Subject: New weight bench with leg curl attachment

Hello,

We sell strength equipment to home gyms and small clubs. Our customers have room for one bench, so we need an adjustable weight bench with a leg curl attachment and a pad for biceps curls. We expect to sell 2,000 a year.

One person of up to 120 kg uses it. The seat and the backrest must each carry 1,200 N, and nothing may bend for good at 1.5 times that. The backrest should go from 10° below level to at least 70° above, in six or more positions, without tools or loose parts.

The leg attachment is for extensions sitting up and curls lying face down. It takes 45 kg of plates, both the small-hole kind (bored 25.4 mm or more) and Olympic ones (bored 50.4 to 51 mm). We would like 90° of swing, and roller positions that shift by at least 70 mm for different legs. The curl pad should adjust over at least 80 mm and carry 45 kg. It may come off for leg work.

The bench should stand within 2.0 x 1.1 m and weigh no more than 45 kg. One person must be able to move it across a room. It lives indoors on hard floors that it must not mark, and it will get sweat on it.

We are aiming at a works cost of 200 euros, with tooling paid back within three years. Our works is a general steel furniture and fitness equipment shop. It cuts, presses, bends, machines, welds and finishes metal, and has a sewing room. Outside suppliers do castings, forgings, plastics, rubber, foam, timber, springs and standard hardware.

Could you send us a design with your reasons and a list of anything that falls short?

Kind regards,
Purchasing, strength equipment

## Design

## What loads the bench

Three cases size the steel.

- **User on the backrest.** 1,200 N at mid-pad, 424 mm from the hinge between the pads, is worst with the back declined.
- **Plates on the leg lever.** 45 kg is 450 N, hung well in front of the frame.
- **Arms on the curl pad.** 450 N downward.

Places below are measured rearward from the front leg's foot, and upward from the floor.

## One lock for seat and back

A pinned sector at the pads' hinge is the obvious lock. Instead, I let the back frame stand on a slider that runs along a guide tube under the beam. The seat rails pivot on the beam and hinge to the back frame, so one pin holds both pads.

| Choice | Option | At the brief's limits | Result |
|---|---|---|---|
| Back lock | sector, pin at 100 mm radius | 1,200 x 0.424 / 0.10 = 5.1 kN; the seat needs its own lock | rejected |
| | slider on a guide tube | 1,200 x 0.60 / 0.219 = 3.3 kN; one pin for both pads | chosen |
| Front base | straight tube | plates hang about 240 mm ahead of the feet | rejected |
| | tube with two bends | feet reach about 315 mm forward; resting plates centre at 283 mm | chosen |
| Beam and front base wall | 3 mm | 220 mm² x 2.46 m of extra steel = 4.2 kg | rejected |
| | 2 mm | keeps room under 45 kg | chosen |
| Brackets | press dies | dies repaid over only 6,000 benches | rejected |
| | laser and press brake | no dies | chosen |

In the slider sum, 0.60 m is the load's lever about the slider's pivot, and 0.219 m is that of the seat rails' pull.

Eight holes in the guide tube set the back at about -13, 0, 20, 30, 45, 60, 70 and 78°. Two screw heads under the tube stop the slider 2 mm past the end holes.

The guide tube is 40 x 40 x 2 in S355, 918 mm between bolts. With 1,200 N at mid-span it sees 1,200 x 0.918 / 4 = 275 Nm, or about 80 MPa, before the slider's tipping moment and the pin's push along the tube. The index holes lie at mid-height of the side walls, where they cost about 1% of the bending stiffness.

## A pin that also removes the rattle

The slider's acetal liners have a bore of 40.8 mm at the narrowest, on the 40 mm tube. A plain pin would leave that play under the user. So the pull pin sits in a barrel threaded M18 x 1.5. Screwing down the knob presses the barrel's nose on the tube and clamps the slider.

The plunger is 11.8 mm across: 3,300 / 109 mm² = 30 MPa in shear. On the tube's 2 mm wall it bears with 3,300 / (11.8 x 2) = 140 MPa. It stays captive when pulled. A second pin of the same kind locks the curl pad's post, which has four holes at 30 mm pitch and lifts out for leg work.

## The leg lever and its plates

One L-shaped lever serves both exercises. Shins push rollers on the hanging arm; heels lift rollers on the forward arm. Two fixed rollers support the knees. The lever turns on acetal bushes round a 16 mm shaft, which is clamped in a fork.

The peg is 25 x 3 tube for small-hole plates, and a removable 48 mm sleeve takes Olympic plates. With the load's centre 62 mm beyond the stop disc, the peg sees 450 x 0.165 = 74 Nm where it leaves the arm. Its section of 1,020 mm³ gives 73 MPa.

The pads take 1.21 m of the 2.0 m length. The resting lever takes 0.63 m more.

The fork puts the pivot 60 mm in front of the socket. The socket's rim is 88 mm above the pivot, so its front edge lies 106.5 mm away, at 55.7° from level. Half the forward arm's 50 mm takes asin(25 / 106.5) = 13.6° more, so the arm meets the rim at 69.3°. It rests at 160°, which gives a swing of 90.7°. A reach of 35 mm would put the pivot nearer the knee, but the arm would stop after 76°.

The lip of the socket's top liner slopes in at 25°, so that the arm stops on steel; a plain 1.5 mm bevel would leave 0.4 mm of plastic in its way. The pivot lies 126 mm ahead of the knee rollers, 25 mm more than with the short fork, and the swing and the fit at the knee have still to be tried.

## Materials and processes at 2,000 a year

Moulds are planned for plastics and pad foam; whether they pay at this volume depends on tooling prices still to be obtained. S355 goes mainly where loads are highest; the remaining structural steel is mostly S235.

| Pieces | Material | Process | What it asks of the shape |
|---|---|---|---|
| Front base, beam | S355 | mandrel bending, jig drilling | one 160 mm bend radius |
| Front leg, guide tube, seat pivot tube, peg | S355 | sawing; guide tube and peg drilled; pivot tube reamed after welding; peg bent | straight ends for clamping |
| Rear base, socket, slider, pad frames, post, lever arms | S235 | sawing, jig drilling; lever notch and long brace mitre milled | stock sections, common drills |
| Front joint plates, saddle, reinforcing and nose plates | S355 | laser; saddle and reinforcing plate folded | 4 to 6 mm stock |
| Other plates, lugs, fork | S235 | laser; fork folded with a gooseneck punch | 3 and 4 mm stock |
| Pivot sleeves, cross tube, hub | S235 | cut, welded, then bored or reamed | masked bores |
| Roller tubes, spacers, crush tubes | S235, zinc | sawing | square ends |
| Roller sleeve | S235 | sawing | masked bore |
| Shaft, pin barrels | 11SMnPb30, zinc | turning | bar sizes |
| Plungers | C45, zinc | turning | two chuckings |
| Pin bosses | S235 | turning; tapped after welding | masked thread |
| Pin springs | spring steel | coiling | clear of solid when pulled |
| Liners, bushes | acetal | injection moulding | even walls, draft |
| Wheels, plate sleeve; knobs; caps | PP; ABS; TPE | injection moulding | ribs, draft |
| Bumper | rubber | compression moulding | recess for its screw |
| Pads | plywood, foam, fabric | routing, moulding, upholstery | flat glue face, 20 mm hem |
| Rollers | foam | cut from extruded tube, ends ground round | bore tighter than the tube |

Welded steel is powder coated against sweat. Bolts, screws, nuts, washers, tube inserts, tee nuts, staples, the set collar and spring collars are bought.

## Building it up

1. Weld and coat the frames, then fit liners, bushes, plugs, feet and wheels.
2. Bolt the front leg to the front base and the beam to the rear base. Join beam and leg with the reinforcing plate on top.
3. Run the slider onto the guide tube, drive its stop screws, fit its pin and bolt the tube in place.
4. Fit the back frames, then the seat rails, with thrust washers. Set the pivot nuts only snug.
5. Bolt on the pads, insert the post and its pin, and hang the lever.
6. Add roller tubes, rollers, caps and the plate sleeve.

## Check against the brief

| Target | Verdict |
|---|---|
| 1,200 N on seat and back, no set at 1.5 times | to be tested; the seat pivot tube is estimated at about 150 MPa with 1,800 N on the declined back |
| Back -10 to 70°, six positions, no loose parts | met: -13 to 78°, eight positions |
| 45 kg on the lever | to be tested |
| Both plate bores | Olympic met: 48 mm sleeve in 50.4 mm; small-hole not yet shown: the 25 mm peg has 0.4 mm of room in 25.4 mm, and its coat and tube tolerance must be fixed to fit within that; the set screw must come out to change over |
| 90° lever swing | not yet shown: 90.7° as drawn, but 1.5 mm less fork reach takes it below 90°, so the weld tolerance must be worked out and the reach lengthened to suit; the fit at the knee is to be tried |
| Rollers shift 70 mm | met: 80 mm upper, 86 mm lower |
| Curl pad 80 mm | met: 90 mm |
| Curl pad 45 kg | to be tested |
| 2.0 x 1.1 m | met: about 1.86 x 0.95 m, with the unloaded lever swung out |
| 45 kg mass | to be tested by weighing; estimate 40 kg without the foot treads |
| Moved by one person | to be tested; wheels touch when the front is lifted about 9° |
| No floor marks | to be tested; TPE feet |
| Sweat | open: the masked bores are bare steel and need grease, and a sweat-resistant cover fabric must be specified |
| 200 euros, tooling repaid in three years | not costed; parts, labour and moulds must be priced before release; stock tube, laser-cut brackets and bought hardware serve it |

Weak spots that remain:

- The level pads stand 562 mm high, so shorter users may not get their feet flat. Firm footing for them is missed. Taking off 60 mm would cut the 219 mm lever to about 160 mm and raise the pin load to about 4.5 kN. Someone who presses weights without firm footing can roll off the pad, so before release the front base needs a fixed foot tread on each side; trials under load and with short users must settle its height and place, and it adds weight.
- The seat moves with the back. It tips forward 3 to 5° between 20 and 45°, and back by about 12° at the last hole, where the two pads only just clear. That hole must move forward a little, staying above 70°, to give the upholstery room. If users slide on the tipped seat in trials, its pivot must move too.

The model below has no treads yet.

design.py (build123d, millimetres) builds the pieces and their assembly, and ends with product, the parts list, where each made piece names the folder of its shop programs. Its other words: bodies: what moves as one, the first standing still; joins: how the copies of a body hold; joints: a tree, each at 0 in the pose drawn; after: joints that move first; holds_by: the pair that keeps a setting, or hand, or load; stops: copies that meet at the end of a range; loops: pins that close a linkage; springs: their two ends; order: each copy with the way it comes from, and how far; show: about six seconds of the product at work; comes_out: pulls right out; beside: lies by the product; seat: steadied by a rider; carries: the load of its use; yearly: how many are made in a year; spec: the ratings, loads, sizes and flows of such a product. Part 1 of 2:

FILE: design.py
"""Adjustable weight bench with leg lever and arm pad.

The leg lever's end is the front (-x); places in side view are (x, z).
"""
from functools import cache
from math import cos, dist, radians, sin, tan

from build123d import *


# Stock and holes
FRAME_W, FRAME_H, SQUARE, GUIDE, RAIL_H, RAIL_W, ROUND, BEND_R = 70, 50, 50, 40, 40, 20, 25, 160
WALL, LIGHT, LIGHTEST, BORE_R = 2, 1.5, 1.2, 1  # tube walls, and the tubes' inside corners
THIN, THICK, STOUT, HEAVY = 3, 4, 5, 6  # plates
CORNER = WALL + BORE_R
BOLT_HOLE, PIVOT_HOLE, PAD_HOLE, M6_HOLE, VENT = 11, 10.5, 9, 6.6, 4
PLAY, SNUG = 0.5, 0.1  # room between bolted pieces, and in welded holes
LUG_ROOM, SADDLE_ROOM = 1, 2  # round a coated tube
SQUEEZE = 0.6  # interference of soft plastics
WASHERS = {10: (10.5, 2), 8: (8.4, 1.6), 6: (6.4, 1.6), 5: (5.3, 1)}  # bore and thickness, ISO 7089
WASHER = {d: t for d, (_, t) in WASHERS.items()}

# Bases, feet and wheels
SOLE, BASE_MIDDLE, BASE_ANGLE, BASE_WING, REAR_BASE = 14, 256, 50, 278, 530
PLATE_L, BASE_BOLTS, BASE_PLATE_W = 150, 115, 60
NECK, NECK_L, NECK_HOLE, NECK_ROOM = 10.5, 6.6, 11, 16  # the square neck of a DIN 603 M10 carriage bolt; its corners pass into the tube
CRUSH_D = NECK_ROOM + 2 * WALL  # crush tubes in the front base let its bolts be drawn to 40 Nm
FRONT_PLATES, REAR_PLATES = (STOUT, HEAVY), (THICK, THICK)  # under and on the base; the front joint carries 390 Nm
FOOT_DEPTH, FOOT_WALL, FOOT_CHEEK, FOOT_TOE, FOOT_HEEL, SOLE_W, SOLE_T = 50, 4, 22, 35, 62, 90, 12
FOOT_DISC, FOOT_LABEL, FOOT_MARK = 38, (44, 19), 0.8
FOOT_SQUEEZE, FOOT_RIB_W, FOOT_RIB_PITCH = 1, 3, 15  # ribs inside grip the tube
CELL, CELL_PITCH, CELLS_AT = 17, 20.5, -18  # the sole is cored from below
WHEEL_D, WHEEL_W, WHEEL_Y, WHEEL_REACH, WHEEL_CLEAR, WHEEL_LUG, WHEEL_WALL, SPOKES = 50, 20, 154, 48, 6, 26, 3, 6
AXLE_D, WHEEL_GAP = 10, WHEEL_W / 2 + 1  # the wheel runs on a spacer that its screw clamps

# Beam, front leg, guide and slider
NOSE, BEAM_SLOPE, BEAM_RUN, BEAM_BEND, LEG_ANGLE = (-38, 466), 8, 1028, 60, 60
SADDLE_L, SADDLE_BOLTS, SADDLE_LIP, WELD_ROOM = 135, 110, 18, 30  # under the seat; the lips clear the seat pivot's weld
GUIDE_Z, GUIDE_END, LUG_W, LUG_REACH = 175, 20, 45, 41
INDEX, LEVEL, INDEX_HOLE = (141, 192, 282, 334, 410, 482, 523, 552), 1, 12.5  # from the front bolt; the hole for a level back
OVERRUN, STOP_HEAD, STOP_PILOT = 2, 12, 5  # two screw heads under the guide stop the slider past its end holes
SLIDER_L, SLIDER_PIN, SLIDER_EAR, EAR_W, EAR_RISE = 200, 49, 132, 40, 44
LINER_LIP, LIP_W, LIP_BEVEL, STUD_AT, STUD_HOLE = 4, 49, 25, 23, 12
LINER_L, LINER_BORE, LINER_MOUTH, LINER_OUT, TONGUE, TONGUE_SLOT, STUD_D, STUD_CATCH = 35, 40.8, 44, 45.7, 17, 3, 11, 1.5
CROSS_D, CROSS_WALL = 18, 4  # the slider's cross tube
PIVOT_SLEEVE_D = 15  # sleeves in the rails take the pivots' load and clamp
SEAT_TUBE_D, SEAT_PIVOT_AT = 20, 223  # the seat's pivot
PIVOT_BORE, WELD_PREP = 10.2, 1  # the pivot bolts' plain shanks run in welded sleeves and tubes, reamed after welding

# Seat and back frames; pads and their bolts are placed from the hinge
BACK_Y, BACK_RAIL, BACK_NOSE, ARM_ANGLE, ARM_END, BRACE_ANGLE, BRACE_AT = 58, 800, 27, 61, 26, 26.5, 300
SEAT_GAP, BACK_GAP, RAIL_END = 38, 46, 30
SEAT_REACH, STUB, STUB_END, SEAT_BOLTS, BACK_BOLTS = 363, 42, 24, (105, 310), (120, 735)  # under the pads
SPACER_D, SPACER_HOLE = 12, 12.5  # spacers carry the pad bolts' clamp through the rails

# Pads
SEAT, BACK = (367, 305, 370), (756, 324, 324)  # length, width at the hinge, width at the far end
PAD_T, PAD_CORNER, PAD_EDGE, CROWN_RUN, CROWN_R, BACK_SEAMS, SEAM = 64, 52, 20, 105, 149, (527, 629), 2
ARM_PAD = ((45, 243, 400), (-98, 204, 55), (-143, 72, 50), (-97, 0, 65))  # half outline: corners and their radii
ARM_PAD_T, ARM_PAD_EDGE, ARM_PAD_ANGLE, ROLL_R, ROLL = 50, 15, 45, 36, (102, 15.5)
ROLL_SEAM, ROLL_CHORD, ROLL_TILT = 92, 23, -24  # where the face cloth ends, and where the roll's cloth does
CLOTH, BOARD, HEM, TEE_NUT, BACKING_HOLE, ROLL_BOARD_W = 1, 12, 20, 10, 8.2, 400
BACKING_EDGE, STAPLE_LINE, STAPLE_PITCH = 5, 12, 25  # inside the pad's outline
ROLL_HEM = (46, 70)  # a strip that is sewn to the roll's cloth and stapled under the board

# Socket and post
SOCKET_X, SOCKET_TOP, KNEE_Z, SLEEVE_D, SLEEVE_WALL = 38, 692, 557, 32, 3
POST_PIN_Z, POST_FOOT, POST_TOP, POST_PITCH, POST_HOLES = 634, 489, 849, 30, 4
LOWER_LINER_Z = 583  # it guides the post's foot at every height
POST_PLATE, POST_PLATE_SHIFT, POST_BOLTS = (90, 140), 10, 90  # under the arm pad

# Leg lever
PIVOT_Z, FORK_REACH, FORK_W, HUB_L = 604, 60, 70, 56
SHAFT_D, SHAFT_L, SHAFT_THREAD = 16, FORK_W - 2 * THICK - PLAY, 20
BUSH_BORE, BUSH_LIP, BUSH_L, BUSH_WALL, BUSH_RIBS = 16.3, 2, 20, 2.5, 8
HUB_BORE, BARBS, BARB_PITCH, BARB_GRIP = 46.5, 3, 6, 0.3  # the hub is bored after welding, and the bushes' barbs crush in it
TOP_ARM, TOP_ANGLE, TOP_HOLES, NOTCH_AT = 450, 20, (340, 380, 420), 8.5
DROP_X, DROP_FOOT, DROP_HOLES, ROLLER_HOLE = -93, 226, (30, 116), 26
PEG_Z, PEG_STUB, PEG_R, PEG_ANGLE, DISC_AT, DISC_D, PEG_FREE = 304, 83, 100, 15, 45, 60, 195  # Ø25 peg for standard plates
ADAPTER_D, ADAPTER_L = 48, 212  # for Olympic plates bored 50.4 to 51
PEG_WALL, ADAPTER_RIB, ADAPTER_RIBS, TIP_SEAT, SET_SCREW_AT, SET_SCREW_HOLE, DOG_HOLE = 3, 1.5, 6, 165, 15, 8.2, 6.5
RING_BORE, RING_D, RING_W = 26, 40, 16  # a DIN 705 set collar in the sleeve's mouth
COLLARS = {ADAPTER_D: (4, 95, (780, 410)), ROUND: (3, 60, (930, 410))}  # spring collars: wire, handle, place on the floor
ROLLER_D, ROLLER_L, ROLLER_EDGE, ROLLER_TUBE, CAP_D = 100, 175, 11, 400, 42
BUMPER_D, BUMPER_L, PLUG_HEAD = 38, 22, 3
ROLLER_BORE, BUMPER_WEB, PLUG_L, FIN, FIN_PITCH = 24, 10, 14, 1, 4

# Screw-down pull pin: the knob turns the barrel, whose nose clamps the inner tube; heights are from the face of the outer tube
BOSS_D, BOSS_L = 28, 12
KNOB_FOOT, KNOB_TOP, KNOB_NECK, KNOB_D, KNOB_WALL, FLUTES, FLUTE_R, FLUTE_L = 20, 57.5, 40, 52, 2.5, 10, 5.5, 28
BARREL_THREAD, BARREL_PITCH, RELIEF, BARREL_NECK, BARREL_NOSE = 18, 1.5, 3, 15.6, (GUIDE - SQUARE) / 2  # M18 x 1.5
BARREL_HEX, BARREL_BORE, BARREL_FLOOR, BARREL_TOP, STEM_HOLE, KNOB_HUB = 19, 12, 38, 42, 7.2, 27
PIN_D, PIN_TIP, PIN_SHOULDER, STROKE, SPRING_GUIDE, STEM, STEM_THREAD, STEM_TOP = 11.8, -13, 10, 10, 8.6, 7, 5, 54
SPRING_D, SPRING_WIRE, SPRING_COILS, SPRING_FREE = 11.3, 1, 8, 41  # 15 N in place, 27 N pulled


def step(point, length, angle):
    return point[0] + length * cos(radians(angle)), point[1] + length * sin(radians(angle))


def meet(point, angle, other, other_angle):
    """Where two lines of the side view cross."""
    a = radians(other_angle)
    return step(point, ((other[0] - point[0]) * sin(a) - (other[1] - point[1]) * cos(a)) / sin(a - radians(angle)), angle)


def square_to(point, angle, offset, z):
    """The place at height z that lies an offset to the right of a line."""
    return meet(step(point, offset, angle - 90), angle, (0, z), 0)


# Places that follow from the sizes
BASE_Z, BASE_TOP, REAR_ANGLE = SOLE + FRAME_H / 2, SOLE + FRAME_H, BEAM_SLOPE + BEAM_BEND
BEND_END = step(step(step(NOSE, BEAM_RUN, -BEAM_SLOPE), BEND_R, -BEAM_SLOPE - 90), BEND_R, 90 - REAR_ANGLE)
FRONT_FOOT, REAR_FOOT = (0, BASE_TOP + FRONT_PLATES[1]), meet(BEND_END, -REAR_ANGLE, (0, BASE_TOP + REAR_PLATES[1]), 0)
BEAM_DROP = dist(BEND_END, REAR_FOOT)
BEAM_END = BEAM_DROP + FRAME_H / 2 / tan(radians(REAR_ANGLE)) + 2  # as bent, before the foot is cut
LEG_TOP = meet(FRONT_FOOT, LEG_ANGLE, step(NOSE, FRAME_H / 2 + THICK, -BEAM_SLOPE - 90), -BEAM_SLOPE)
SADDLE_AT = dist(NOSE, step(LEG_TOP, FRAME_H / 2 + THICK, 90 - BEAM_SLOPE))
GUIDE_FRONT = square_to(FRONT_FOOT, LEG_ANGLE, FRAME_H / 2 + LUG_REACH, GUIDE_Z)
GUIDE_REAR = square_to(REAR_FOOT, -REAR_ANGLE, FRAME_H / 2 + LUG_REACH, GUIDE_Z)
GUIDE_SPAN, LUG_GAP = dist(GUIDE_FRONT, GUIDE_REAR), GUIDE + LUG_ROOM
SLIDER_X = GUIDE_FRONT[0] + INDEX[LEVEL] - SLIDER_PIN
TRAVEL = (INDEX[0] - INDEX[LEVEL] - OVERRUN, INDEX[-1] - INDEX[LEVEL] + OVERRUN)
STOPS_X = (SLIDER_X + TRAVEL[0] - LINER_LIP - STOP_HEAD / 2, SLIDER_X + TRAVEL[1] + SLIDER_L + LINER_LIP + STOP_HEAD / 2)
SEAT_PIVOT, BACK_PIVOT = step(NOSE, SEAT_PIVOT_AT, -BEAM_SLOPE), (SLIDER_X + SLIDER_EAR, GUIDE_Z + EAR_RISE)
HINGE = (SEAT_PIVOT[0] + SEAT_REACH, SEAT_PIVOT[1] + STUB)
SEAT_Y, SEAT_RAIL, RAIL_UNDER = BACK_Y + RAIL_W + WASHER[10], SEAT_REACH + 2 * RAIL_END, HINGE[1] - RAIL_H / 2
ARM_FOOT, ARM_TOP = step(BACK_PIVOT, -ARM_END, ARM_ANGLE), meet(BACK_PIVOT, ARM_ANGLE, (0, RAIL_UNDER), 0)
BRACE_TOP = (HINGE[0] + BRACE_AT, RAIL_UNDER)
BRACE_FOOT = meet(BRACE_TOP, BRACE_ANGLE, step(BACK_PIVOT, RAIL_H / 2, ARM_ANGLE - 90), ARM_ANGLE)
SOCKET_FOOT = meet((SOCKET_X, 0), 90, step(NOSE, FRAME_H / 2, 90 - BEAM_SLOPE), -BEAM_SLOPE)
PIVOT = (SOCKET_X - SQUARE / 2 - FORK_REACH, PIVOT_Z)
DROP_TOP = meet((DROP_X, 0), 90, step(PIVOT, SQUARE / 2, -90 - TOP_ANGLE), -TOP_ANGLE)
PEG_ROOT = (DROP_X + SQUARE / 2 + THIN, PEG_Z)
PEG_KNEE = step(step(step(PEG_ROOT, PEG_STUB + THIN, 180), PEG_R, 90), PEG_R, -90 - PEG_ANGLE)
AXLES = [step(PIVOT, TOP_HOLES[-1], 180 - TOP_ANGLE), (DROP_X, DROP_FOOT + DROP_HOLES[0]), (SOCKET_X + (SQUARE + SLEEVE_D) / 2, KNEE_Z)]
WHEEL_AXLE = (REAR_FOOT[0] + FRAME_W / 2 + WHEEL_REACH, WHEEL_CLEAR + WHEEL_D / 2)
SIDES, ON_Z = (-1, 1), (Align.CENTER, Align.CENTER, Align.MIN)

# Cut tubes lie along z: section (x, y, wall), length, the two mitres, and holes (diameter, height, direction)
RAIL, LEVER, SLEEVE, TRACK = (RAIL_H, RAIL_W, LIGHT), (SQUARE, SQUARE, LIGHT), (SQUARE, SQUARE, WALL), (GUIDE, GUIDE, WALL)
PAD_BORES, SLEEVE_HOLE = ((SPACER_HOLE, "+x"), (PAD_HOLE, "-x")), PIVOT_SLEEVE_D + SNUG
TUBES = {
    "rear_base": ((FRAME_W, FRAME_H, LIGHT), REAR_BASE, 0, 0,
                  [(d, (REAR_BASE + s * BASE_BOLTS) / 2, way) for s in SIDES for d, way in ((BOLT_HOLE, "+y"), (NECK_ROOM, "-y"))]),
    "front_leg": ((FRAME_H, FRAME_W, WALL), dist(FRONT_FOOT, LEG_TOP), 90 - LEG_ANGLE, 90 - LEG_ANGLE - BEAM_SLOPE, []),
    "socket": (SLEEVE, SOCKET_TOP - SOCKET_FOOT[1], -BEAM_SLOPE, 0,
               [(STUD_HOLE, SOCKET_TOP - STUD_AT - SOCKET_FOOT[1], "y"), (BARREL_THREAD + 1, POST_PIN_Z - SOCKET_FOOT[1], "+x"),
                (STUD_HOLE, LOWER_LINER_Z + STUD_AT - SOCKET_FOOT[1], "x")]),
    "guide_tube": (TRACK, GUIDE_SPAN + 2 * GUIDE_END, 0, 0,
                   [(PIVOT_HOLE, GUIDE_END + z, "y") for z in (0, GUIDE_SPAN)] + [(INDEX_HOLE, GUIDE_END + z, "y") for z in INDEX]
                   + [(STOP_PILOT, GUIDE_END + x - GUIDE_FRONT[0], "+x") for x in STOPS_X]),
    "slider": (SLEEVE, SLIDER_L, 0, 0, [(STUD_HOLE, STUD_AT, "x"), (STUD_HOLE, SLIDER_L - STUD_AT, "x"), (BARREL_THREAD + 1, SLIDER_PIN, "-y")]),
    "seat_rail": (RAIL, SEAT_RAIL, 0, 0, [(SLEEVE_HOLE, RAIL_END + SEAT_REACH, "y")]
                  + [(d, RAIL_END + SEAT_REACH - z, way) for z in SEAT_BOLTS for d, way in PAD_BORES]),
    "seat_stub": (RAIL, STUB_END + STUB - RAIL_H / 2, 0, 0, [(SLEEVE_HOLE, STUB_END, "y")]),
    "back_rail": (RAIL, BACK_RAIL, 0, 0, [(SLEEVE_HOLE, BACK_NOSE, "y")] + [(d, BACK_NOSE + z, way) for z in BACK_BOLTS for d, way in PAD_BORES]),
    "back_arm": (RAIL, dist(ARM_FOOT, ARM_TOP), 0, 90 - ARM_ANGLE, [(SLEEVE_HOLE, ARM_END, "y")]),
    "back_brace": ((RAIL_H, RAIL_W, LIGHTEST), dist(BRACE_FOOT, BRACE_TOP), ARM_ANGLE - BRACE_ANGLE - 90, 90 - BRACE_ANGLE,
                   [(VENT, 60, "+x")]),  # vent
    "post": ((GUIDE, GUIDE, LIGHT), POST_TOP - POST_FOOT, 0, ARM_PAD_ANGLE,
             [(INDEX_HOLE, POST_PIN_Z - POST_FOOT - k * POST_PITCH, "x") for k in range(POST_HOLES)]),
    "top_arm": (LEVER, TOP_ARM - NOTCH_AT, 0, 0, [(ROLLER_HOLE, z - NOTCH_AT, "y") for z in TOP_HOLES]),
    "drop_arm": (LEVER, DROP_TOP[1] - DROP_FOOT, 0, -TOP_ANGLE,
                 [(ROLLER_HOLE, z, "y") for z in DROP_HOLES] + [(ROUND + SNUG, PEG_Z - DROP_FOOT, "x")]),
}
# Round tubes: diameter, wall, length
PIPES = {
    "seat_pivot_tube": (SEAT_TUBE_D, 5, 2 * (SEAT_Y - WASHER[10]) - RAIL_W - PLAY), "pivot_sleeve": (PIVOT_SLEEVE_D, 2.5, RAIL_W),
    "slider_cross_tube": (CROSS_D, CROSS_WALL, 2 * (BACK_Y - WASHER[10]) - RAIL_W - PLAY), "crush_tube": (CRUSH_D, WALL, FRAME_H - WALL),
    "roller_sleeve": (SLEEVE_D, SLEEVE_WALL, SQUARE), "hub": (SQUARE, WALL, HUB_L), "roller_tube": (ROUND, LIGHTEST, ROLLER_TUBE),
    "rail_spacer": (SPACER_D, LIGHT, RAIL_H - LIGHT), "wheel_spacer": (AXLE_D, LIGHT, 2 * WHEEL_GAP - PLAY),
}
WAYS = {"x": (1, 0, 0), "y": (0, 1, 0), "+x": (1, 0, 0), "-x": (-1, 0, 0), "+y": (0, 1, 0), "-y": (0, -1, 0)}  # with a sign: that wall only


def box_section(w, h, wall):
    with BuildSketch() as section:
        RectangleRounded(w, h, wall + BORE_R)
        RectangleRounded(w - 2 * wall, h - 2 * wall, BORE_R, mode=Mode.SUBTRACT)
    return section.sketch


def tube(name):
    (w, h, wall), length, start, end, holes = TUBES[name]
    with BuildPart() as part:
        extrude(Pos(0, 0, -2 * w) * box_section(w, h, wall), length + 4 * w)
        split(bisect_by=Plane(Rot(0, -start, 0)), keep=Keep.TOP)
        split(bisect_by=Plane(Pos(0, 0, length) * Rot(0, -end, 0)), keep=Keep.BOTTOM)
        for d, z, way in holes:
            with BuildSketch(Plane((0, 0, z), z_dir=WAYS[way])):
                Circle(d / 2)
            extrude(amount=max(w, h), both=len(way) == 1, mode=Mode.SUBTRACT)
    return part.part


def pipe(d, wall, length, align=Align.CENTER):
    with BuildPart() as part:
        Cylinder(d / 2, length, align=align)
        Hole(d / 2 - wall)
    return part.part


def reamed(name):
    d, _, length = PIPES[name]
    return pipe(d, (d - PIVOT_BORE) / 2, length)


def turned(*points):
    """A half section of (radius, height), revolved about z."""
    with BuildPart() as part:
        with BuildSketch(Plane.XZ):
            Polygon(*points, align=None)
        revolve()
    return part.part


def lug(width, reach, hole, t):
    """A flat ear about its hole: round at one end, square at -x."""
    with BuildPart() as part:
        with BuildSketch():
            Circle(width / 2)
            Rectangle(reach, width, align=(Align.MAX, Align.CENTER))
            Circle(hole / 2, mode=Mode.SUBTRACT)
        extrude(amount=t)
    return part.part


def channel(width, height, length, t):
    """Plate folded to a U along x, with its back on z = 0 and an inside radius of t."""
    with BuildPart() as part:
        with BuildSketch(Plane.YZ):
            with Locations((0, height)):
                RectangleRounded(width, 2 * height, 2 * t)
                RectangleRounded(width - 2 * t, 2 * (height - t), t, mode=Mode.SUBTRACT)
            Rectangle(width, height, align=(Align.CENTER, Align.MIN), mode=Mode.INTERSECT)
        extrude(amount=length / 2, both=True)
    return part.part


def plate(w, length, t, hole, pitch):
    with BuildPart() as part:
        with BuildSketch():
            RectangleRounded(w, length, 5)
            with GridLocations(0, pitch, 1, 2):
                add(hole, mode=Mode.SUBTRACT)
        extrude(amount=t)
    return part.part


# Frame
def base_path():
    with BuildLine() as path:
        middle = Line((0, 0), (0, BASE_MIDDLE / 2))
        bend = JernArc(middle @ 1, middle % 1, BEND_R, BASE_ANGLE)
        PolarLine(bend @ 1, BASE_WING, direction=bend % 1)
    return path.wire()


def make_front_base():
    with BuildPart() as part:
        sweep(Plane.XZ * box_section(FRAME_W, FRAME_H, WALL), base_path())
        mirror(about=Plane.XZ)
        with GridLocations(0, BASE_BOLTS, 1, 2):
            Hole(BOLT_HOLE / 2)
            with Locations(up(-FRAME_H / 2)):
                Hole((CRUSH_D + PLAY) / 2, 2 * WALL)
    return part.part


def make_beam():
    """Along x from its nose."""
    with BuildPart() as part:
        with BuildLine(Plane.XZ) as path:
            run = Line((0, 0), (BEAM_RUN, 0))
            bend = CenterArc((BEAM_RUN, -BEND_R), BEND_R, 90, -BEAM_BEND)
            PolarLine(bend @ 1, BEAM_END, -BEAM_BEND)
        sweep(Plane.YZ * box_section(FRAME_W, FRAME_H, WALL), path.wire())
        split(bisect_by=Plane(BEAM.inverse() * at(REAR_FOOT)))
        with Locations(*[(SADDLE_AT + s * SADDLE_BOLTS / 2, 0) for s in SIDES]):
            Hole(BOLT_HOLE / 2, FRAME_H)
        with Locations(Plane.XZ.shift_origin((SEAT_PIVOT_AT, 0, 0))):
            Hole((SEAT_TUBE_D + SNUG) / 2, FRAME_W)
    return part.part


def make_saddle():
    with BuildPart() as part:
        add(channel(FRAME_W + SADDLE_ROOM + 2 * THICK, SADDLE_LIP, SADDLE_L, THICK))
        with GridLocations(SADDLE_BOLTS / 2, 0, 3, 1):  # the middle hole vents the leg
            Hole(BOLT_HOLE / 2)
        with BuildSketch(Plane.XZ.shift_origin((0, 0, THICK + FRAME_H / 2))):
            SlotCenterToCenter(2 * (SADDLE_AT - SEAT_PIVOT_AT), WELD_ROOM)
        extrude(amount=FRAME_W, both=True, mode=Mode.SUBTRACT)
    return part.part

def make_fork():
    with BuildPart() as part:
        add(channel(FORK_W, FORK_REACH + SQUARE, SQUARE, THICK))
        with BuildSketch(Plane.XZ.shift_origin((0, 0, FORK_REACH))):
            Circle(SQUARE / 2)
            Rectangle(SQUARE, FORK_REACH, align=(Align.CENTER, Align.MAX))
            Circle(BOLT_HOLE / 2, mode=Mode.SUBTRACT)
        extrude(amount=FORK_W, both=True, mode=Mode.INTERSECT)
    return part.part


def make_nose_plate():
    with BuildPart() as part:
        with BuildSketch():
            RectangleRounded(FRAME_H, FRAME_W, CORNER)
        extrude(amount=HEAVY)
        Hole(6 / 2)  # M6
    return part.part


def make_pin_boss():
    return pipe(BOSS_D, (BOSS_D - BARREL_THREAD) / 2, BOSS_L, ON_Z)

def make_pivot_sleeve():
    with BuildPart() as part:
        add(reamed("pivot_sleeve"))
        chamfer(part.edges().filter_by(GeomType.CIRCLE).group_by(SortBy.RADIUS)[-1], WELD_PREP)
    return part.part


def make_top_arm():
    with BuildPart() as part:
        add(tube("top_arm"))
        with Locations(Plane.XZ.shift_origin((0, 0, -NOTCH_AT))):
            Hole(SQUARE / 2, SQUARE)
    return part.part


def make_peg():
    with BuildPart() as part:
        with BuildLine(Plane.XZ) as path:
            Line((0, 0), (PEG_STUB + THIN, 0))
            bend = CenterArc((PEG_STUB + THIN, PEG_R), PEG_R, -90, PEG_ANGLE)
            PolarLine(bend @ 1, DISC_AT + THIN + PEG_FREE, PEG_ANGLE)
        with BuildSketch(Plane.YZ):
            Circle(ROUND / 2)
            Circle(ROUND / 2 - PEG_WALL, mode=Mode.SUBTRACT)
        sweep(path=path.wire())
        with Locations(DOG):
            Hole(DOG_HOLE / 2, 2 * PEG_WALL)
    return part.part


def make_shaft():
    # A spacer between the fork's cheeks, tapped M10 from both ends
    with BuildPart() as part:
        Cylinder(SHAFT_D / 2, SHAFT_L, align=ON_Z)
        chamfer(part.edges().filter_by(GeomType.CIRCLE), 0.5)
        Hole(8.5 / 2)
        with Locations(FLIP, up(SHAFT_L)):
            Hole(10 / 2, SHAFT_THREAD)
    return part.part


def make_rear_base(): return tube("rear_base")
def make_front_leg(): return tube("front_leg")
def make_socket(): return tube("socket")
def make_guide_tube(): return tube("guide_tube")
def make_slider(): return tube("slider")
def make_seat_rail(): return tube("seat_rail")
def make_seat_stub(): return tube("seat_stub")
def make_back_rail(): return tube("back_rail")
def make_back_arm(): return tube("back_arm")
def make_back_brace(): return tube("back_brace")
def make_post(): return tube("post")
def make_drop_arm(): return tube("drop_arm")
def make_seat_pivot_tube(): return reamed("seat_pivot_tube")
def make_slider_cross_tube(): return reamed("slider_cross_tube")
def make_crush_tube(): return pipe(*PIPES["crush_tube"])
def make_roller_sleeve(): return pipe(*PIPES["roller_sleeve"])
def make_hub(): return pipe(SQUARE, (SQUARE - HUB_BORE) / 2, HUB_L)
def make_rail_spacer(): return pipe(*PIPES["rail_spacer"])
def make_wheel_spacer(): return pipe(*PIPES["wheel_spacer"])
def make_roller_tube(): return pipe(*PIPES["roller_tube"])
def make_front_base_plate(): return plate(BASE_PLATE_W, PLATE_L, FRONT_PLATES[0], Rectangle(NECK_HOLE, NECK_HOLE), BASE_BOLTS)
def make_rear_base_plate(): return plate(BASE_PLATE_W, PLATE_L, REAR_PLATES[0], Rectangle(NECK_HOLE, NECK_HOLE), BASE_BOLTS)
def make_front_foot_plate(): return plate(FRAME_W, PLATE_L, FRONT_PLATES[1], Circle(BOLT_HOLE / 2), BASE_BOLTS)
def make_rear_foot_plate(): return plate(FRAME_W, PLATE_L, REAR_PLATES[1], Circle(BOLT_HOLE / 2), BASE_BOLTS)
def make_post_plate(): return plate(*POST_PLATE, THICK, Circle(PAD_HOLE / 2), POST_BOLTS)
def make_guide_lug(): return lug(LUG_W, LUG_REACH, PIVOT_HOLE, THIN)
def make_slider_ear(): return lug(EAR_W, EAR_RISE + SQUARE / 2 - CORNER, CROSS_D + SNUG, THICK)
def make_wheel_lug(): return lug(WHEEL_LUG, WHEEL_REACH, M6_HOLE, THIN)
def make_peg_disc(): return pipe(DISC_D, (DISC_D - ROUND - SNUG) / 2, THIN, ON_Z)


# Pull pin
def make_pin_barrel():
    r, neck = BARREL_THREAD / 2, BARREL_NECK / 2
    with BuildPart() as part:
        with BuildSketch(Plane.XY.offset(KNOB_FOOT)):
            RegularPolygon(BARREL_HEX / 2, 6, major_radius=False)
        extrude(amount=BARREL_TOP - KNOB_FOOT)
        add(turned((0, BARREL_NOSE), (r - 1, BARREL_NOSE), (r, BARREL_NOSE + 1), (r, KNOB_FOOT - RELIEF), (neck, KNOB_FOOT - RELIEF),
                   (neck, KNOB_FOOT), (0, KNOB_FOOT)))
        Hole(BARREL_BORE / 2, BARREL_FLOOR)
        Hole(STEM_HOLE / 2)
    return part.part


def make_plunger():
    """The shoulder of its spring guide ends the stroke on the barrel's floor."""
    r, stop, thread = PIN_D / 2, BARREL_FLOOR - STROKE, STEM_THREAD / 2
    return turned((0, PIN_TIP), (r - 1.5, PIN_TIP), (r, PIN_TIP + 1.5), (r, PIN_SHOULDER), (SPRING_GUIDE / 2, PIN_SHOULDER),
                  (SPRING_GUIDE / 2, stop), (STEM / 2, stop), (STEM / 2, BARREL_TOP), (thread, BARREL_TOP), (thread, STEM_TOP - 0.5),
                  (thread - 0.5, STEM_TOP), (0, STEM_TOP))


def make_pin_spring():
    # A coil, drawn as a tube of its fitted length
    return pipe(SPRING_D, SPRING_WIRE, BARREL_FLOOR - PIN_SHOULDER, ON_Z)


def make_knob():
    r, neck, w, hub, floor = KNOB_D / 2, KNOB_NECK / 2, KNOB_WALL, KNOB_HUB / 2, BARREL_TOP + KNOB_WALL
    with BuildPart() as part:
        add(turned((0, KNOB_FOOT), (neck - 2, KNOB_FOOT), (neck, KNOB_FOOT + 2), (r - 0.1, KNOB_TOP - 3), (r, KNOB_TOP), (r - 3, KNOB_TOP),
                   (r - 3, KNOB_TOP - 3), (neck - 3.5, KNOB_FOOT + w), (hub + 0.3, KNOB_FOOT + w), (hub, floor), (0, floor)))
        Hole(STEM_THREAD / 2 + 0.2)
        with BuildSketch(Plane.XY.offset(KNOB_FOOT)):  # it slides on the barrel's hexagon
            RegularPolygon(BARREL_HEX / 2 + 0.4, 6, major_radius=False)
        extrude(amount=BARREL_TOP - KNOB_FOOT, taper=0.6, mode=Mode.SUBTRACT)
        with PolarLocations(neck + FLUTE_R + 0.2, FLUTES), Locations(up(KNOB_FOOT) * Rot(0, 6, 0)):
            Cylinder(FLUTE_R, FLUTE_L, align=ON_Z, mode=Mode.SUBTRACT)
            with Locations(up(FLUTE_L)):
                Sphere(FLUTE_R, mode=Mode.SUBTRACT)
    return part.part


def make_knob_cap():
    # A ring on its skirt grips the knob
    r, skirt = KNOB_D / 2, KNOB_D / 2 - 3 + SQUEEZE / 2
    return turned((0, 0), (skirt - 2, 0), (skirt - 2, -3), (skirt - 0.5, -3), (skirt + 0.2, -2.4), (skirt + 0.2, -1.8), (skirt, -1.4), (skirt, 0),
                  (r, 0), (r - 0.05, 2), (r - 0.5, KNOB_WALL), (0, KNOB_WALL))


# Mouldings
FOOT_DISCS = [Plane((3 - FOOT_DEPTH / 2, s * (FRAME_W / 2 + FOOT_WALL - FOOT_MARK), BASE_Z), z_dir=(0, s, 0)) for s in SIDES]


def make_foot_cap():
    """The tube ends at x = 0 and comes from -x."""
    half, top = FRAME_W / 2 + FOOT_WALL, SOLE + FRAME_H + FOOT_WALL
    with BuildPart() as part:
        with BuildSketch(Plane.XY.offset(SOLE_T)):
            with Locations(((FOOT_CHEEK - FOOT_DEPTH - 5) / 2, 0)):
                Rectangle(FOOT_CHEEK + FOOT_DEPTH + 5, 2 * half + 1)
        with BuildSketch(Plane.XY.offset(top)):
            with Locations(((FOOT_WALL + 2 - FOOT_DEPTH) / 2, 0)):
                Rectangle(FOOT_WALL + 2 + FOOT_DEPTH, 2 * half - 1)
        loft(ruled=True)
        fillet(part.edges().group_by(Axis.Z)[-1].filter_by(Axis.X), 5)
        with BuildSketch(Plane.XY.offset(SOLE_T)):
            with Locations((FOOT_WALL + 0.5, 0)):
                Rectangle(FOOT_TOE, FRAME_W, align=(Align.MIN, Align.CENTER))
        extrude(amount=top, taper=-0.6, mode=Mode.SUBTRACT)
        with BuildSketch() as sole:
            with BuildLine():
                Polyline((FOOT_CHEEK, SOLE_W / 2), (-FOOT_HEEL, SOLE_W / 2), (-FOOT_HEEL, -SOLE_W / 2), (FOOT_CHEEK, -SOLE_W / 2))
                ThreePointArc((FOOT_CHEEK, -SOLE_W / 2), (FOOT_TOE, 0), (FOOT_CHEEK, SOLE_W / 2))
            make_face()
            fillet(sole.vertices(), 6)
        extrude(amount=SOLE_T, taper=1)
        with BuildSketch(Plane.YZ.shift_origin((0, 0, BASE_Z))):
            RectangleRounded(FRAME_W - FOOT_SQUEEZE, FRAME_H - FOOT_SQUEEZE, CORNER - FOOT_SQUEEZE)
            with GridLocations(FRAME_W - FOOT_SQUEEZE, FOOT_RIB_PITCH, 2, 3):
                Rectangle(SQUEEZE, FOOT_RIB_W, mode=Mode.SUBTRACT)
            with GridLocations(FOOT_RIB_PITCH, FRAME_H - FOOT_SQUEEZE, 4, 2):
                Rectangle(FOOT_RIB_W, SQUEEZE, mode=Mode.SUBTRACT)
        extrude(amount=-FOOT_HEEL, taper=-0.5, mode=Mode.SUBTRACT)
        with BuildSketch():
            with Locations((CELLS_AT, 0)), GridLocations(CELL_PITCH, CELL_PITCH, 4, 4):
                RectangleRounded(CELL, CELL, 2)
            with Locations((FOOT_CHEEK + 5, 0)), GridLocations(0, CELL_PITCH, 1, 2):
                RectangleRounded(6, CELL, 2)
        extrude(amount=SOLE_T - 3, taper=1, mode=Mode.SUBTRACT)
        with BuildSketch(*FOOT_DISCS):
            Circle(FOOT_DISC / 2)
        with BuildSketch(Plane.YZ.shift_origin((0, 0, BASE_Z)).offset(FOOT_WALL - FOOT_MARK)):
            Rectangle(*FOOT_LABEL)
        extrude(amount=3, mode=Mode.SUBTRACT)
    return part.part


def make_wheel():
    r, half, w, bore, draft = WHEEL_D / 2, WHEEL_W / 2, WHEEL_WALL, (AXLE_D + 0.3) / 2, 0.2
    with BuildPart() as part:
        add(turned((bore, 0), (r, 0), (r - draft, half - 1), (r - 1, half), (r - w, half), (r - w - draft, w / 2),
                   (bore + w + draft, w / 2), (bore + w, half), (bore + draft / 2, half)))
        with BuildSketch():
            with PolarLocations((r + bore) / 2, SPOKES):
                Rectangle(r - bore - w, 2)
        extrude(amount=half - 1, taper=1)
        mirror(about=Plane.XY)
    return part.part


def liner(lip):
    # Its two studs sit on tongues, which the inner tube keeps from springing back
    seat = SQUARE / 2 - WALL
    with BuildPart() as stud:
        with BuildSketch(Plane.YZ.offset(seat - 1)):
            Circle(STUD_D / 2)
        extrude(amount=1 + STUD_CATCH, taper=1)
        split(bisect_by=Plane(Pos(seat - 0.5, 0, -STUD_D / 2) * Rot(0, 105, 0)), keep=Keep.BOTTOM)  # a 15 degree lead-in
    with BuildPart() as part:
        if lip:  # bevelled, so that the leg lever meets the socket's rim and not the plastic
            with BuildSketch():
                RectangleRounded(LIP_W, LIP_W, CORNER)
            extrude(amount=LINER_LIP, taper=LIP_BEVEL)
        with BuildSketch():
            RectangleRounded(LINER_OUT, LINER_OUT, BORE_R)
        extrude(amount=-LINER_L, taper=0.5)
        with BuildSketch():
            RectangleRounded(LINER_BORE, LINER_BORE, 2)
        extrude(amount=LINER_L, both=True, taper=-0.5, mode=Mode.SUBTRACT)
        with BuildSketch(Plane.XY.offset(-LINER_L)):  # a lead-in for the inner tube
            RectangleRounded(LINER_MOUTH, LINER_MOUTH, 3.5)
        extrude(amount=6, taper=15, mode=Mode.SUBTRACT)
        with Locations(up(-STUD_AT)), PolarLocations(0, 2):
            add(stud.part if lip else FLIP * stud.part)
        with BuildSketch(Plane.YZ):
            with Locations(*[(s * TONGUE / 2, -LINER_L) for s in SIDES]):
                Trapezoid(TONGUE_SLOT, LINER_L - 4, 89, align=(Align.CENTER, Align.MIN))
        extrude(amount=SQUARE, both=True, mode=Mode.SUBTRACT)
    return part.part


def make_liner(): return liner(True)
def make_lower_liner(): return liner(False)  # it goes down the socket with its narrow bore first


def make_bush():
    # Two rings on a flange, ribbed between
    seat, tip, bore, w, draft = HUB_BORE / 2 - 0.3, (HUB_BORE + BARB_GRIP) / 2, BUSH_BORE / 2, BUSH_WALL, 0.3
    barbs = [p for k in range(BARBS) for z in [-2 - k * BARB_PITCH] for p in ((seat, z), (tip, z), (tip, z - 1), (seat, z - 4))]
    with BuildPart() as part:
        add(turned((bore, BUSH_LIP), (SQUARE / 2 - 0.1, BUSH_LIP), (SQUARE / 2, 0), (seat, 0), *barbs, (seat, -BUSH_L),
                   (seat - w, -BUSH_L), (seat - w - draft, 0), (bore + w + draft, 0), (bore + w, -BUSH_L), (bore + 0.18, -BUSH_L), (bore, 0)))
        with BuildSketch():
            with PolarLocations((seat + bore) / 2, BUSH_RIBS):
                Rectangle(seat - bore - 2, 2)
        extrude(amount=1 - BUSH_L, taper=0.6)
    return part.part


def spigot(w, h, wall, round_tube):
    # What a plug grips with, below z = 0: a hollow stem with thin fins
    def section(inset):
        with BuildSketch() as sketch:
            Circle(w / 2 - inset) if round_tube else RectangleRounded(w - 2 * inset, h - 2 * inset, BORE_R)
        return sketch.sketch

    with BuildPart() as part:
        extrude(section(wall + FIN), -PLUG_L)
        for z in range(0, PLUG_L - 1, FIN_PITCH):
            extrude(up(-z) * section(wall - SQUEEZE / 2), -FIN)
        extrude(up(-PLUG_L) * section(wall + FIN + 1.5), PLUG_L, taper=1, mode=Mode.SUBTRACT)
    return part.part


def make_roller_cap():
    r = CAP_D / 2
    with BuildPart() as part:
        add(turned((0, 0), (r, 0), (r - 0.1, 4), (r - 1, 5), (r - 3, 5), (r - 4, 2.2), (0, 2.2)))
        add(spigot(ROUND, ROUND, LIGHTEST, True))
    return part.part


def make_foam_roller():
    with BuildPart() as part:
        Cylinder(ROLLER_D / 2, ROLLER_L, align=ON_Z)
        fillet(part.edges().filter_by(GeomType.CIRCLE), ROLLER_EDGE)
        Hole(ROLLER_BORE / 2)  # grips its tube
    return part.part


def make_bumper():
    with BuildPart() as part:
        Cone(BUMPER_D / 2 + 0.5, BUMPER_D / 2 - 0.5, BUMPER_L, align=ON_Z)
        fillet(part.edges().sort_by(Axis.Z)[-1], 2)
        with Locations((0, 0, BUMPER_L)):
            CounterBoreHole(M6_HOLE / 2, 8, BUMPER_L - BUMPER_WEB)
    return part.part


def make_plate_sleeve():
    # Its ribs step in twice: they seat the set collar, stop it, and carry the peg's tip
    r, draft = ADAPTER_D / 2, 0.5
    heights = (0, SET_SCREW_AT + RING_W / 2, TIP_SEAT, ADAPTER_L - 3)
    with BuildPart() as part:
        add(turned((0, 0), (r, 0), (r, ADAPTER_L - 0.5), (0, ADAPTER_L)))
        fillet(part.edges().filter_by(GeomType.CIRCLE).sort_by(Axis.Z)[-1], 1.5)
        for start, end, bore in zip(heights, heights[1:], (RING_D + 0.6, RING_D - 2, ROUND + 1)):
            gain = start * tan(radians(draft))
            with BuildSketch(Plane.XY.offset(start)):
                Circle(r - WALL - gain)
                with PolarLocations(r, ADAPTER_RIBS, 180 / ADAPTER_RIBS):
                    Rectangle(ADAPTER_D - bore, ADAPTER_RIB + 2 * gain, mode=Mode.SUBTRACT)
            extrude(amount=end - start, taper=draft, mode=Mode.SUBTRACT)
        with Locations(up(TIP_SEAT)):
            Cone(ROUND / 2 + 4, ROUND / 2 - 1, 10, align=ON_Z, mode=Mode.SUBTRACT)
        with Locations(Plane.YZ.shift_origin((0, 0, SET_SCREW_AT)).offset(r)):
            Hole(SET_SCREW_HOLE / 2, 2 * WALL)
    return part.part


# Pads: board, foam, a cover that is hemmed under the board, and a backing cloth that laps the hem
def outline(size, inset):
    with BuildSketch() as plan:
        if size == ARM_PAD:
            corners = [(ROLL[0] + inset, ARM_PAD[0][1], 0), *ARM_PAD]
            corners += [(x, -y, r) for x, y, r in corners[-2::-1]]
        else:
            corners = [(0, -size[1] / 2, PAD_CORNER), (size[0], -size[2] / 2, PAD_CORNER), (size[0], size[2] / 2, PAD_CORNER),
                       (0, size[1] / 2, PAD_CORNER)]
        Polygon(*[c[:2] for c in corners], align=None)
        for x, y, r in corners:
            if r:
                fillet(plan.vertices().sort_by_distance((x, y, 0))[0], r)
        if inset:
            offset(amount=-inset, mode=Mode.REPLACE)
    return plan.sketch


@cache
def cushion(size, inset):
    """The pad's form, that much inside its surface; the seat and the back fall away toward the hinge."""
    with BuildPart() as part:
        extrude(up(inset) * outline(size, inset), (ARM_PAD_T if size == ARM_PAD else PAD_T) - 2 * inset)
        if size == ARM_PAD:
            fillet(part.edges().group_by(Axis.Z)[-1].sort_by(Axis.X)[:-1], ARM_PAD_EDGE - inset)
        else:
            with BuildSketch(Plane.XZ.shift_origin((CROWN_RUN, 0, PAD_T - CROWN_R))):
                Rectangle(CROWN_R, CROWN_R, align=(Align.MAX, Align.MIN))
                Circle(CROWN_R - inset, mode=Mode.SUBTRACT)
            extrude(amount=size[2], both=True, mode=Mode.SUBTRACT)
            flat, crown = (part.faces().sort_by_distance((x, 0, PAD_T))[0].edges() for x in (size[0] / 2, CROWN_RUN / 2))
            fillet([e for e in flat + crown if (e in flat) != (e in crown)], PAD_EDGE - inset)
    return part.part


def stitched(size, inset):
    """The back's two cross seams draw the cover into the foam, and a third runs round its board."""
    if size != BACK:
        return cushion(size, inset)
    half = size[2] / 2 - inset - SEAM
    with BuildPart() as seam:
        Box(6 * SEAM, 2 * size[2], 2 * PAD_T, align=ON_Z)
        with BuildSketch(Plane.YZ) as root:  # the seam runs out above the board
            Polygon((half + 2 * SEAM, 0), (half, 32), (half, PAD_T - inset - SEAM), (-half, PAD_T - inset - SEAM), (-half, 32),
                    (-half - 2 * SEAM, 0), align=None)
            fillet(root.vertices().group_by(Axis.Y)[-1], PAD_EDGE - inset - SEAM)
        extrude(amount=3 * SEAM, both=True, taper=-35, mode=Mode.SUBTRACT)
    with BuildPart() as rim:
        extrude(up(inset) * outline(size, inset - SEAM), BOARD + CLOTH - inset)
        extrude(rim.faces().sort_by(Axis.Z)[-1], 2 * SEAM, taper=40)
    return cushion(size, inset) - [Pos(x, 0) * seam.part for x in BACK_SEAMS] + rim.part


def roll(inset, below=0):
    """The arm pad's round top, standing on the plane of its seam."""
    with BuildPart(Plane.XZ.shift_origin((0, 0, ROLL_CHORD))) as part:
        Cylinder(ROLL_R - inset, 2 * (ARM_PAD[0][1] + CLOTH + PLAY - inset))
        fillet(part.edges().filter_by(GeomType.CIRCLE), ARM_PAD_EDGE - inset)
        split(bisect_by=Plane.XY.offset(-below))
    return part.part


NUTS = {SEAT: [(x - SEAT_GAP, s * SEAT_Y) for x in SEAT_BOLTS for s in SIDES],
        BACK: [(x - BACK_GAP, s * BACK_Y) for x in BACK_BOLTS for s in SIDES],
        ARM_PAD: [(0, s * POST_BOLTS / 2) for s in SIDES]}


def board_outline(size):
    with BuildSketch() as plan:
        add(outline(size, CLOTH - (SEAM if size == BACK else 0)))
        if size == ARM_PAD:
            split(bisect_by=Plane.YZ.offset(ROLL[0] - ROLL_R - 2), keep=Keep.BOTTOM)
            Rectangle(ROLL[0] + BOARD, ROLL_BOARD_W, align=(Align.MIN, Align.CENTER))
            fillet(plan.vertices().filter_by(lambda v: abs(abs(v.Y) - ROLL_BOARD_W / 2) < 0.01), 8)
    return plan.sketch


def board(size):
    with BuildPart() as part:
        extrude(Pos(0, 0, CLOTH) * board_outline(size), BOARD)
        with Locations(*NUTS[size]):
            Hole(TEE_NUT / 2)
    return part.part

def foam(size):
    with BuildPart() as part:
        add(stitched(size, CLOTH))
        split(bisect_by=Plane.XY.offset(CLOTH + BOARD))
        if size == ARM_PAD:
            add(ROLL_SEAT * roll(CLOTH))
            extrude(up(CLOTH) * board_outline(size), BOARD, mode=Mode.SUBTRACT)
    return part.part


def cover(size):
    with BuildPart() as part:
        add(stitched(size, 0))
        add(stitched(size, CLOTH), mode=Mode.SUBTRACT)
        extrude(outline(size, HEM), 2 * CLOTH, mode=Mode.SUBTRACT)
        if size == ARM_PAD:
            split(bisect_by=Plane.YZ.offset(ROLL_SEAM), keep=Keep.BOTTOM)
    return part.part


def make_roll_cover():
    with BuildPart() as part:
        add(roll(0))
        add(roll(CLOTH), mode=Mode.SUBTRACT)
    return part.part


def make_roll_hem():
    with BuildPart() as part:
        extrude(outline(ARM_PAD, HEM), CLOTH)
        split(bisect_by=Plane.YZ.offset(ROLL_HEM[0]), keep=Keep.TOP)
        split(bisect_by=Plane.YZ.offset(ROLL_HEM[1]), keep=Keep.BOTTOM)
    return part.part

def under_board(size, inset):
    """The arm pad's underside ends at its roll."""
    with BuildSketch() as plan:
        add(outline(size, inset))
        if size == ARM_PAD:
            split(bisect_by=Plane.YZ.offset(ROLL_HEM[1] - inset), keep=Keep.BOTTOM)
    return plan.sketch


def backing(size):
    # Drawn flat; inside the hem it lies against the board
    with BuildPart() as part:
        extrude(under_board(size, BACKING_EDGE), CLOTH)
        with Locations(*NUTS[size]):
            Hole(BACKING_HOLE / 2)
    return part.part


def make_seat_board(): return board(SEAT)
def make_back_board(): return board(BACK)
def make_arm_board(): return board(ARM_PAD)
def make_seat_foam(): return foam(SEAT)
def make_back_foam(): return foam(BACK)
def make_arm_foam(): return foam(ARM_PAD)
def make_seat_cover(): return cover(SEAT)
def make_back_cover(): return cover(BACK)
def make_arm_cover(): return cover(ARM_PAD)
def make_seat_backing(): return backing(SEAT)
def make_back_backing(): return backing(BACK)
def make_arm_backing(): return backing(ARM_PAD)


# Bought parts
@cache
def screw(d, length, head, high, socket):
    with BuildPart() as part:
        with BuildSketch(Plane.XZ):
            with BuildLine():
                Polyline((0.2 * head, high), (0, high), (0, -length), (d / 2, -length), (d / 2, 0), (head / 2, 0), (head / 2, 0.15 * high))
                RadiusArc((0.2 * head, high), (head / 2, 0.15 * high), head / 2)
            make_face()
        revolve()
        if socket:
            with BuildSketch(Plane.XY.offset(high)):
                RegularPolygon(socket / 2, 6, major_radius=False)
            extrude(amount=-high / 2, mode=Mode.SUBTRACT)
    return part.part


def button_screw(d, length):
    return screw(d, length, 1.75 * d, 0.55 * d, d // 2 + 1)


def pan_screw(length):
    with BuildPart() as part:
        add(turned((0, -length), (3, -length), (3, 0), (6, 0), (6, 2), (3.7, 4.6), (0, 4.6)))
        with Locations(Pos(0, 0, 4.6), Pos(0, 0, 4.6) * Rot(0, 0, 90)):
            Box(6, 1.2, 5, mode=Mode.SUBTRACT)
    return part.part


def stop_screw():
    return turned((0, -13), (0.65, -13), (3.15, -8), (3.15, 0), (STOP_HEAD / 2, 0), (STOP_HEAD / 2, 3), (4, 5.2), (0, 5.2))


def set_screw():
    # Its point enters the peg, and its top stands in the sleeve's wall; the hexagon socket is drawn round
    return turned((0, -16), (2.75, -16), (2.75, -12), (4, -10.75), (4, 0), (2, 0), (2, -4), (0, -4))


def set_collar():
    with BuildPart() as part:
        add(pipe(RING_D, (RING_D - RING_BORE) / 2, RING_W))
        with Locations(Plane.YZ.offset(RING_D / 2)):
            Hole(8 / 2, RING_D / 2)  # M8
    return part.part


def spring_collar(bar):
    # Its free bore is less than the bar; the three coils are drawn as a ring
    wire, handle, _ = COLLARS[bar]
    r = (bar - 1 + wire) / 2
    with BuildPart() as part:
        add(pipe(2 * r + wire, wire, 3 * wire, ON_Z))
        for s in SIDES:
            with BuildLine(Plane.XY.offset(wire * (1.5 + s))) as path:
                leg = PolarLine(step((0, 0), r, 55 * s), handle, -35 * s)
                hook = JernArc(leg @ 1, leg % 1, 2 * wire, 180 * s)
                PolarLine(hook @ 1, handle / 3, direction=hook % 1)
            with BuildSketch(Plane(path.wire() @ 0, z_dir=path.wire() % 0)):
                Circle(wire / 2 - 0.1)
            sweep(path=path.wire())
    return part.part


@cache
def plug(w, h, wall, round_tube=False):
    with BuildPart() as part:
        with BuildSketch():
            Circle(w / 2) if round_tube else RectangleRounded(w, h, wall + BORE_R)
        extrude(amount=PLUG_HEAD, taper=1)
        fillet(part.edges().group_by(Axis.Z)[-1], 1)
        add(spigot(w, h, wall, round_tube))
    return part.part


def carriage_bolt(length):
    with BuildPart() as part:
        add(screw(10, length, 24, 5.4, 0))
        Box(NECK, NECK, NECK_L, align=(Align.CENTER, Align.CENTER, Align.MAX))
    return part.part


@cache
def nut(d, flats, high, ring=0):
    with BuildPart() as part:
        with BuildSketch():
            RegularPolygon(flats / 2, 6, major_radius=False)
        extrude(amount=high)
        if ring:
            with Locations((0, 0, high)):
                Cone(0.47 * flats, 0.4 * flats, ring, align=ON_Z)
        Hole(d / 2)
    return part.part


@cache
def washer(d):
    bore, t = WASHERS[d]
    return pipe(2 * d, d - bore / 2, t, ON_Z)


def tee_nut():
    # Its prongs are left off
    return turned((4, 1.5), (11, 1.5), (11, 0), (TEE_NUT / 2 + 0.02, 0), (TEE_NUT / 2 + 0.02, -11), (4, -11))


@cache
def staple():
    with BuildPart() as part:
        with BuildSketch(Plane.XZ):
            Polygon((6.4, 0.6), (-6.4, 0.6), (-6.4, -10), (-5.8, -10), (-5.8, 0), (5.8, 0), (5.8, -10), (6.4, -10), align=None)
        extrude(amount=0.5, both=True)
    return part.part


# Placing
def at(point, y=0):
    return Pos(point[0], y, point[1])


def along(point, angle, y=0):
    """z points along an angle of the side view."""
    return at(point, y) * Rot(0, 90 - angle, 0)


def across(point, y):
    """z points outward, away from the bench's middle."""
    return at(point, y) * Rot(-90 if y > 0 else 90, 0, 0)


def up(z):
    return Pos(0, 0, z)


def stapling(size):
    # Staples go through backing and hem all round, but where a rail clamps them
    edge = under_board(size, STAPLE_LINE).wire()
    count = round(edge.length / STAPLE_PITCH)
    places = [Plane(edge @ (k / count), x_dir=edge % (k / count), z_dir=(0, 0, -1)) for k in range(count)]
    return [up(-CLOTH) * Location(p) for p in places if size == ARM_PAD or abs(abs(p.origin.Y) - NUTS[size][1][1]) > RAIL_W - 3]


FLIP = Rot(180, 0, 0)
BEAM = at(NOSE) * Rot(0, BEAM_SLOPE, 0)
FEET, NOSE_FACE = [at(FRONT_FOOT), at(REAR_FOOT)], along(NOSE, 180 - BEAM_SLOPE)
UNDERSIDES = [Pos(FRONT_FOOT[0], 0, SOLE - FRONT_PLATES[0]), Pos(REAR_FOOT[0], 0, SOLE - REAR_PLATES[0])]
WING = Pos(base_path() @ 1)
FOOT_CAPS = [Pos(WING.position.X, s * WING.position.Y) * Rot(0, 0, s * (90 + BASE_ANGLE)) for s in SIDES]
FOOT_CAPS += [Pos(REAR_FOOT[0], s * REAR_BASE / 2) * Rot(0, 0, s * 90) for s in SIDES]
GUIDE_ENDS = [across(p, 0) * Rot(0, 0, angle - 90) for p, angle in ((GUIDE_FRONT, LEG_ANGLE), (GUIDE_REAR, -REAR_ANGLE))]
SLIDER, SOCKET = along((SLIDER_X, GUIDE_Z), 0), along(SOCKET_FOOT, 90)
LINERS = [SLIDER * FLIP, SLIDER * up(SLIDER_L), Pos(SOCKET_X, 0, SOCKET_TOP) * Rot(0, 0, 90)]
LOWER_LINER, STOPS = Pos(SOCKET_X, 0, LOWER_LINER_Z) * FLIP, [Pos(x, 0, GUIDE_Z - GUIDE / 2) * FLIP for x in STOPS_X]
PINS = [across((SLIDER_X + SLIDER_PIN, GUIDE_Z), -SQUARE / 2), along((SOCKET_X + SQUARE / 2, POST_PIN_Z), 0)]
SEAT_RAILS = [along((SEAT_PIVOT[0] - RAIL_END, HINGE[1]), 0, s * SEAT_Y) for s in SIDES]
STUBS = [along(step(SEAT_PIVOT, STUB_END, -90), 90, s * SEAT_Y) for s in SIDES]
BACK_RAILS = [along((HINGE[0] - BACK_NOSE, HINGE[1]), 0, s * BACK_Y) for s in SIDES]
BACK_ARMS = [along(ARM_FOOT, ARM_ANGLE, s * BACK_Y) for s in SIDES]
RAIL_PLUGS = [p * end for p, q in zip(SEAT_RAILS, STUBS) for p, end in ((p, FLIP), (p, up(SEAT_RAIL)), (q, FLIP))]
RAIL_PLUGS += [p * end for p, q in zip(BACK_RAILS, BACK_ARMS) for p, end in ((p, FLIP), (p, up(BACK_RAIL)), (q, FLIP))]
PIVOTS = ((SEAT_PIVOT, SEAT_Y), (HINGE, SEAT_Y), (BACK_PIVOT, BACK_Y), (HINGE, BACK_Y))
PIVOT_SLEEVES = [across(p, s * y) for p, y in PIVOTS for s in SIDES]
THRUST_WASHERS = [p * FLIP * up(RAIL_W / 2) for p in PIVOT_SLEEVES[:6]]
POST_FACE = Pos(SOCKET_X, 0, POST_TOP) * Rot(0, -ARM_PAD_ANGLE, 0) * Pos(-POST_PLATE_SHIFT, 0)
PADS = {SEAT: at(HINGE) * Rot(0, 0, 180) * Pos(SEAT_GAP, 0, RAIL_H / 2 + CLOTH), BACK: at(HINGE) * Pos(BACK_GAP, 0, RAIL_H / 2 + CLOTH),
        ARM_PAD: POST_FACE * up(THICK + CLOTH)}
ROLL_SEAT = along(ROLL, ROLL_TILT) * up(-ROLL_CHORD)
PAD_NUTS = [PADS[size] * Pos(x, y) for size in PADS for x, y in NUTS[size]]
STAPLES = [(size, PADS[size] * p) for size in PADS for p in stapling(size)]
PAD_SCREWS = [p * FLIP * up(CLOTH + (RAIL_H if k < 8 else THICK)) for k, p in enumerate(PAD_NUTS)]
TOP, DROP = along(step(PIVOT, NOTCH_AT, 180 - TOP_ANGLE), 180 - TOP_ANGLE), along((DROP_X, DROP_FOOT), 90)
DISC = along(step(PEG_KNEE, DISC_AT, 180 - PEG_ANGLE), 180 - PEG_ANGLE)
ADAPTER = DISC * up(THIN) * Rot(0, 0, 180)
SET_SCREW = ADAPTER * up(SET_SCREW_AT) * Rot(0, 90, 0) * up(ADAPTER_D / 2)
PEG = at(PEG_ROOT) * Rot(0, 0, 180)
DOG = PEG.inverse() * SET_SCREW * up((ROUND - ADAPTER_D) / 2)  # the set screw's point enters the peg here
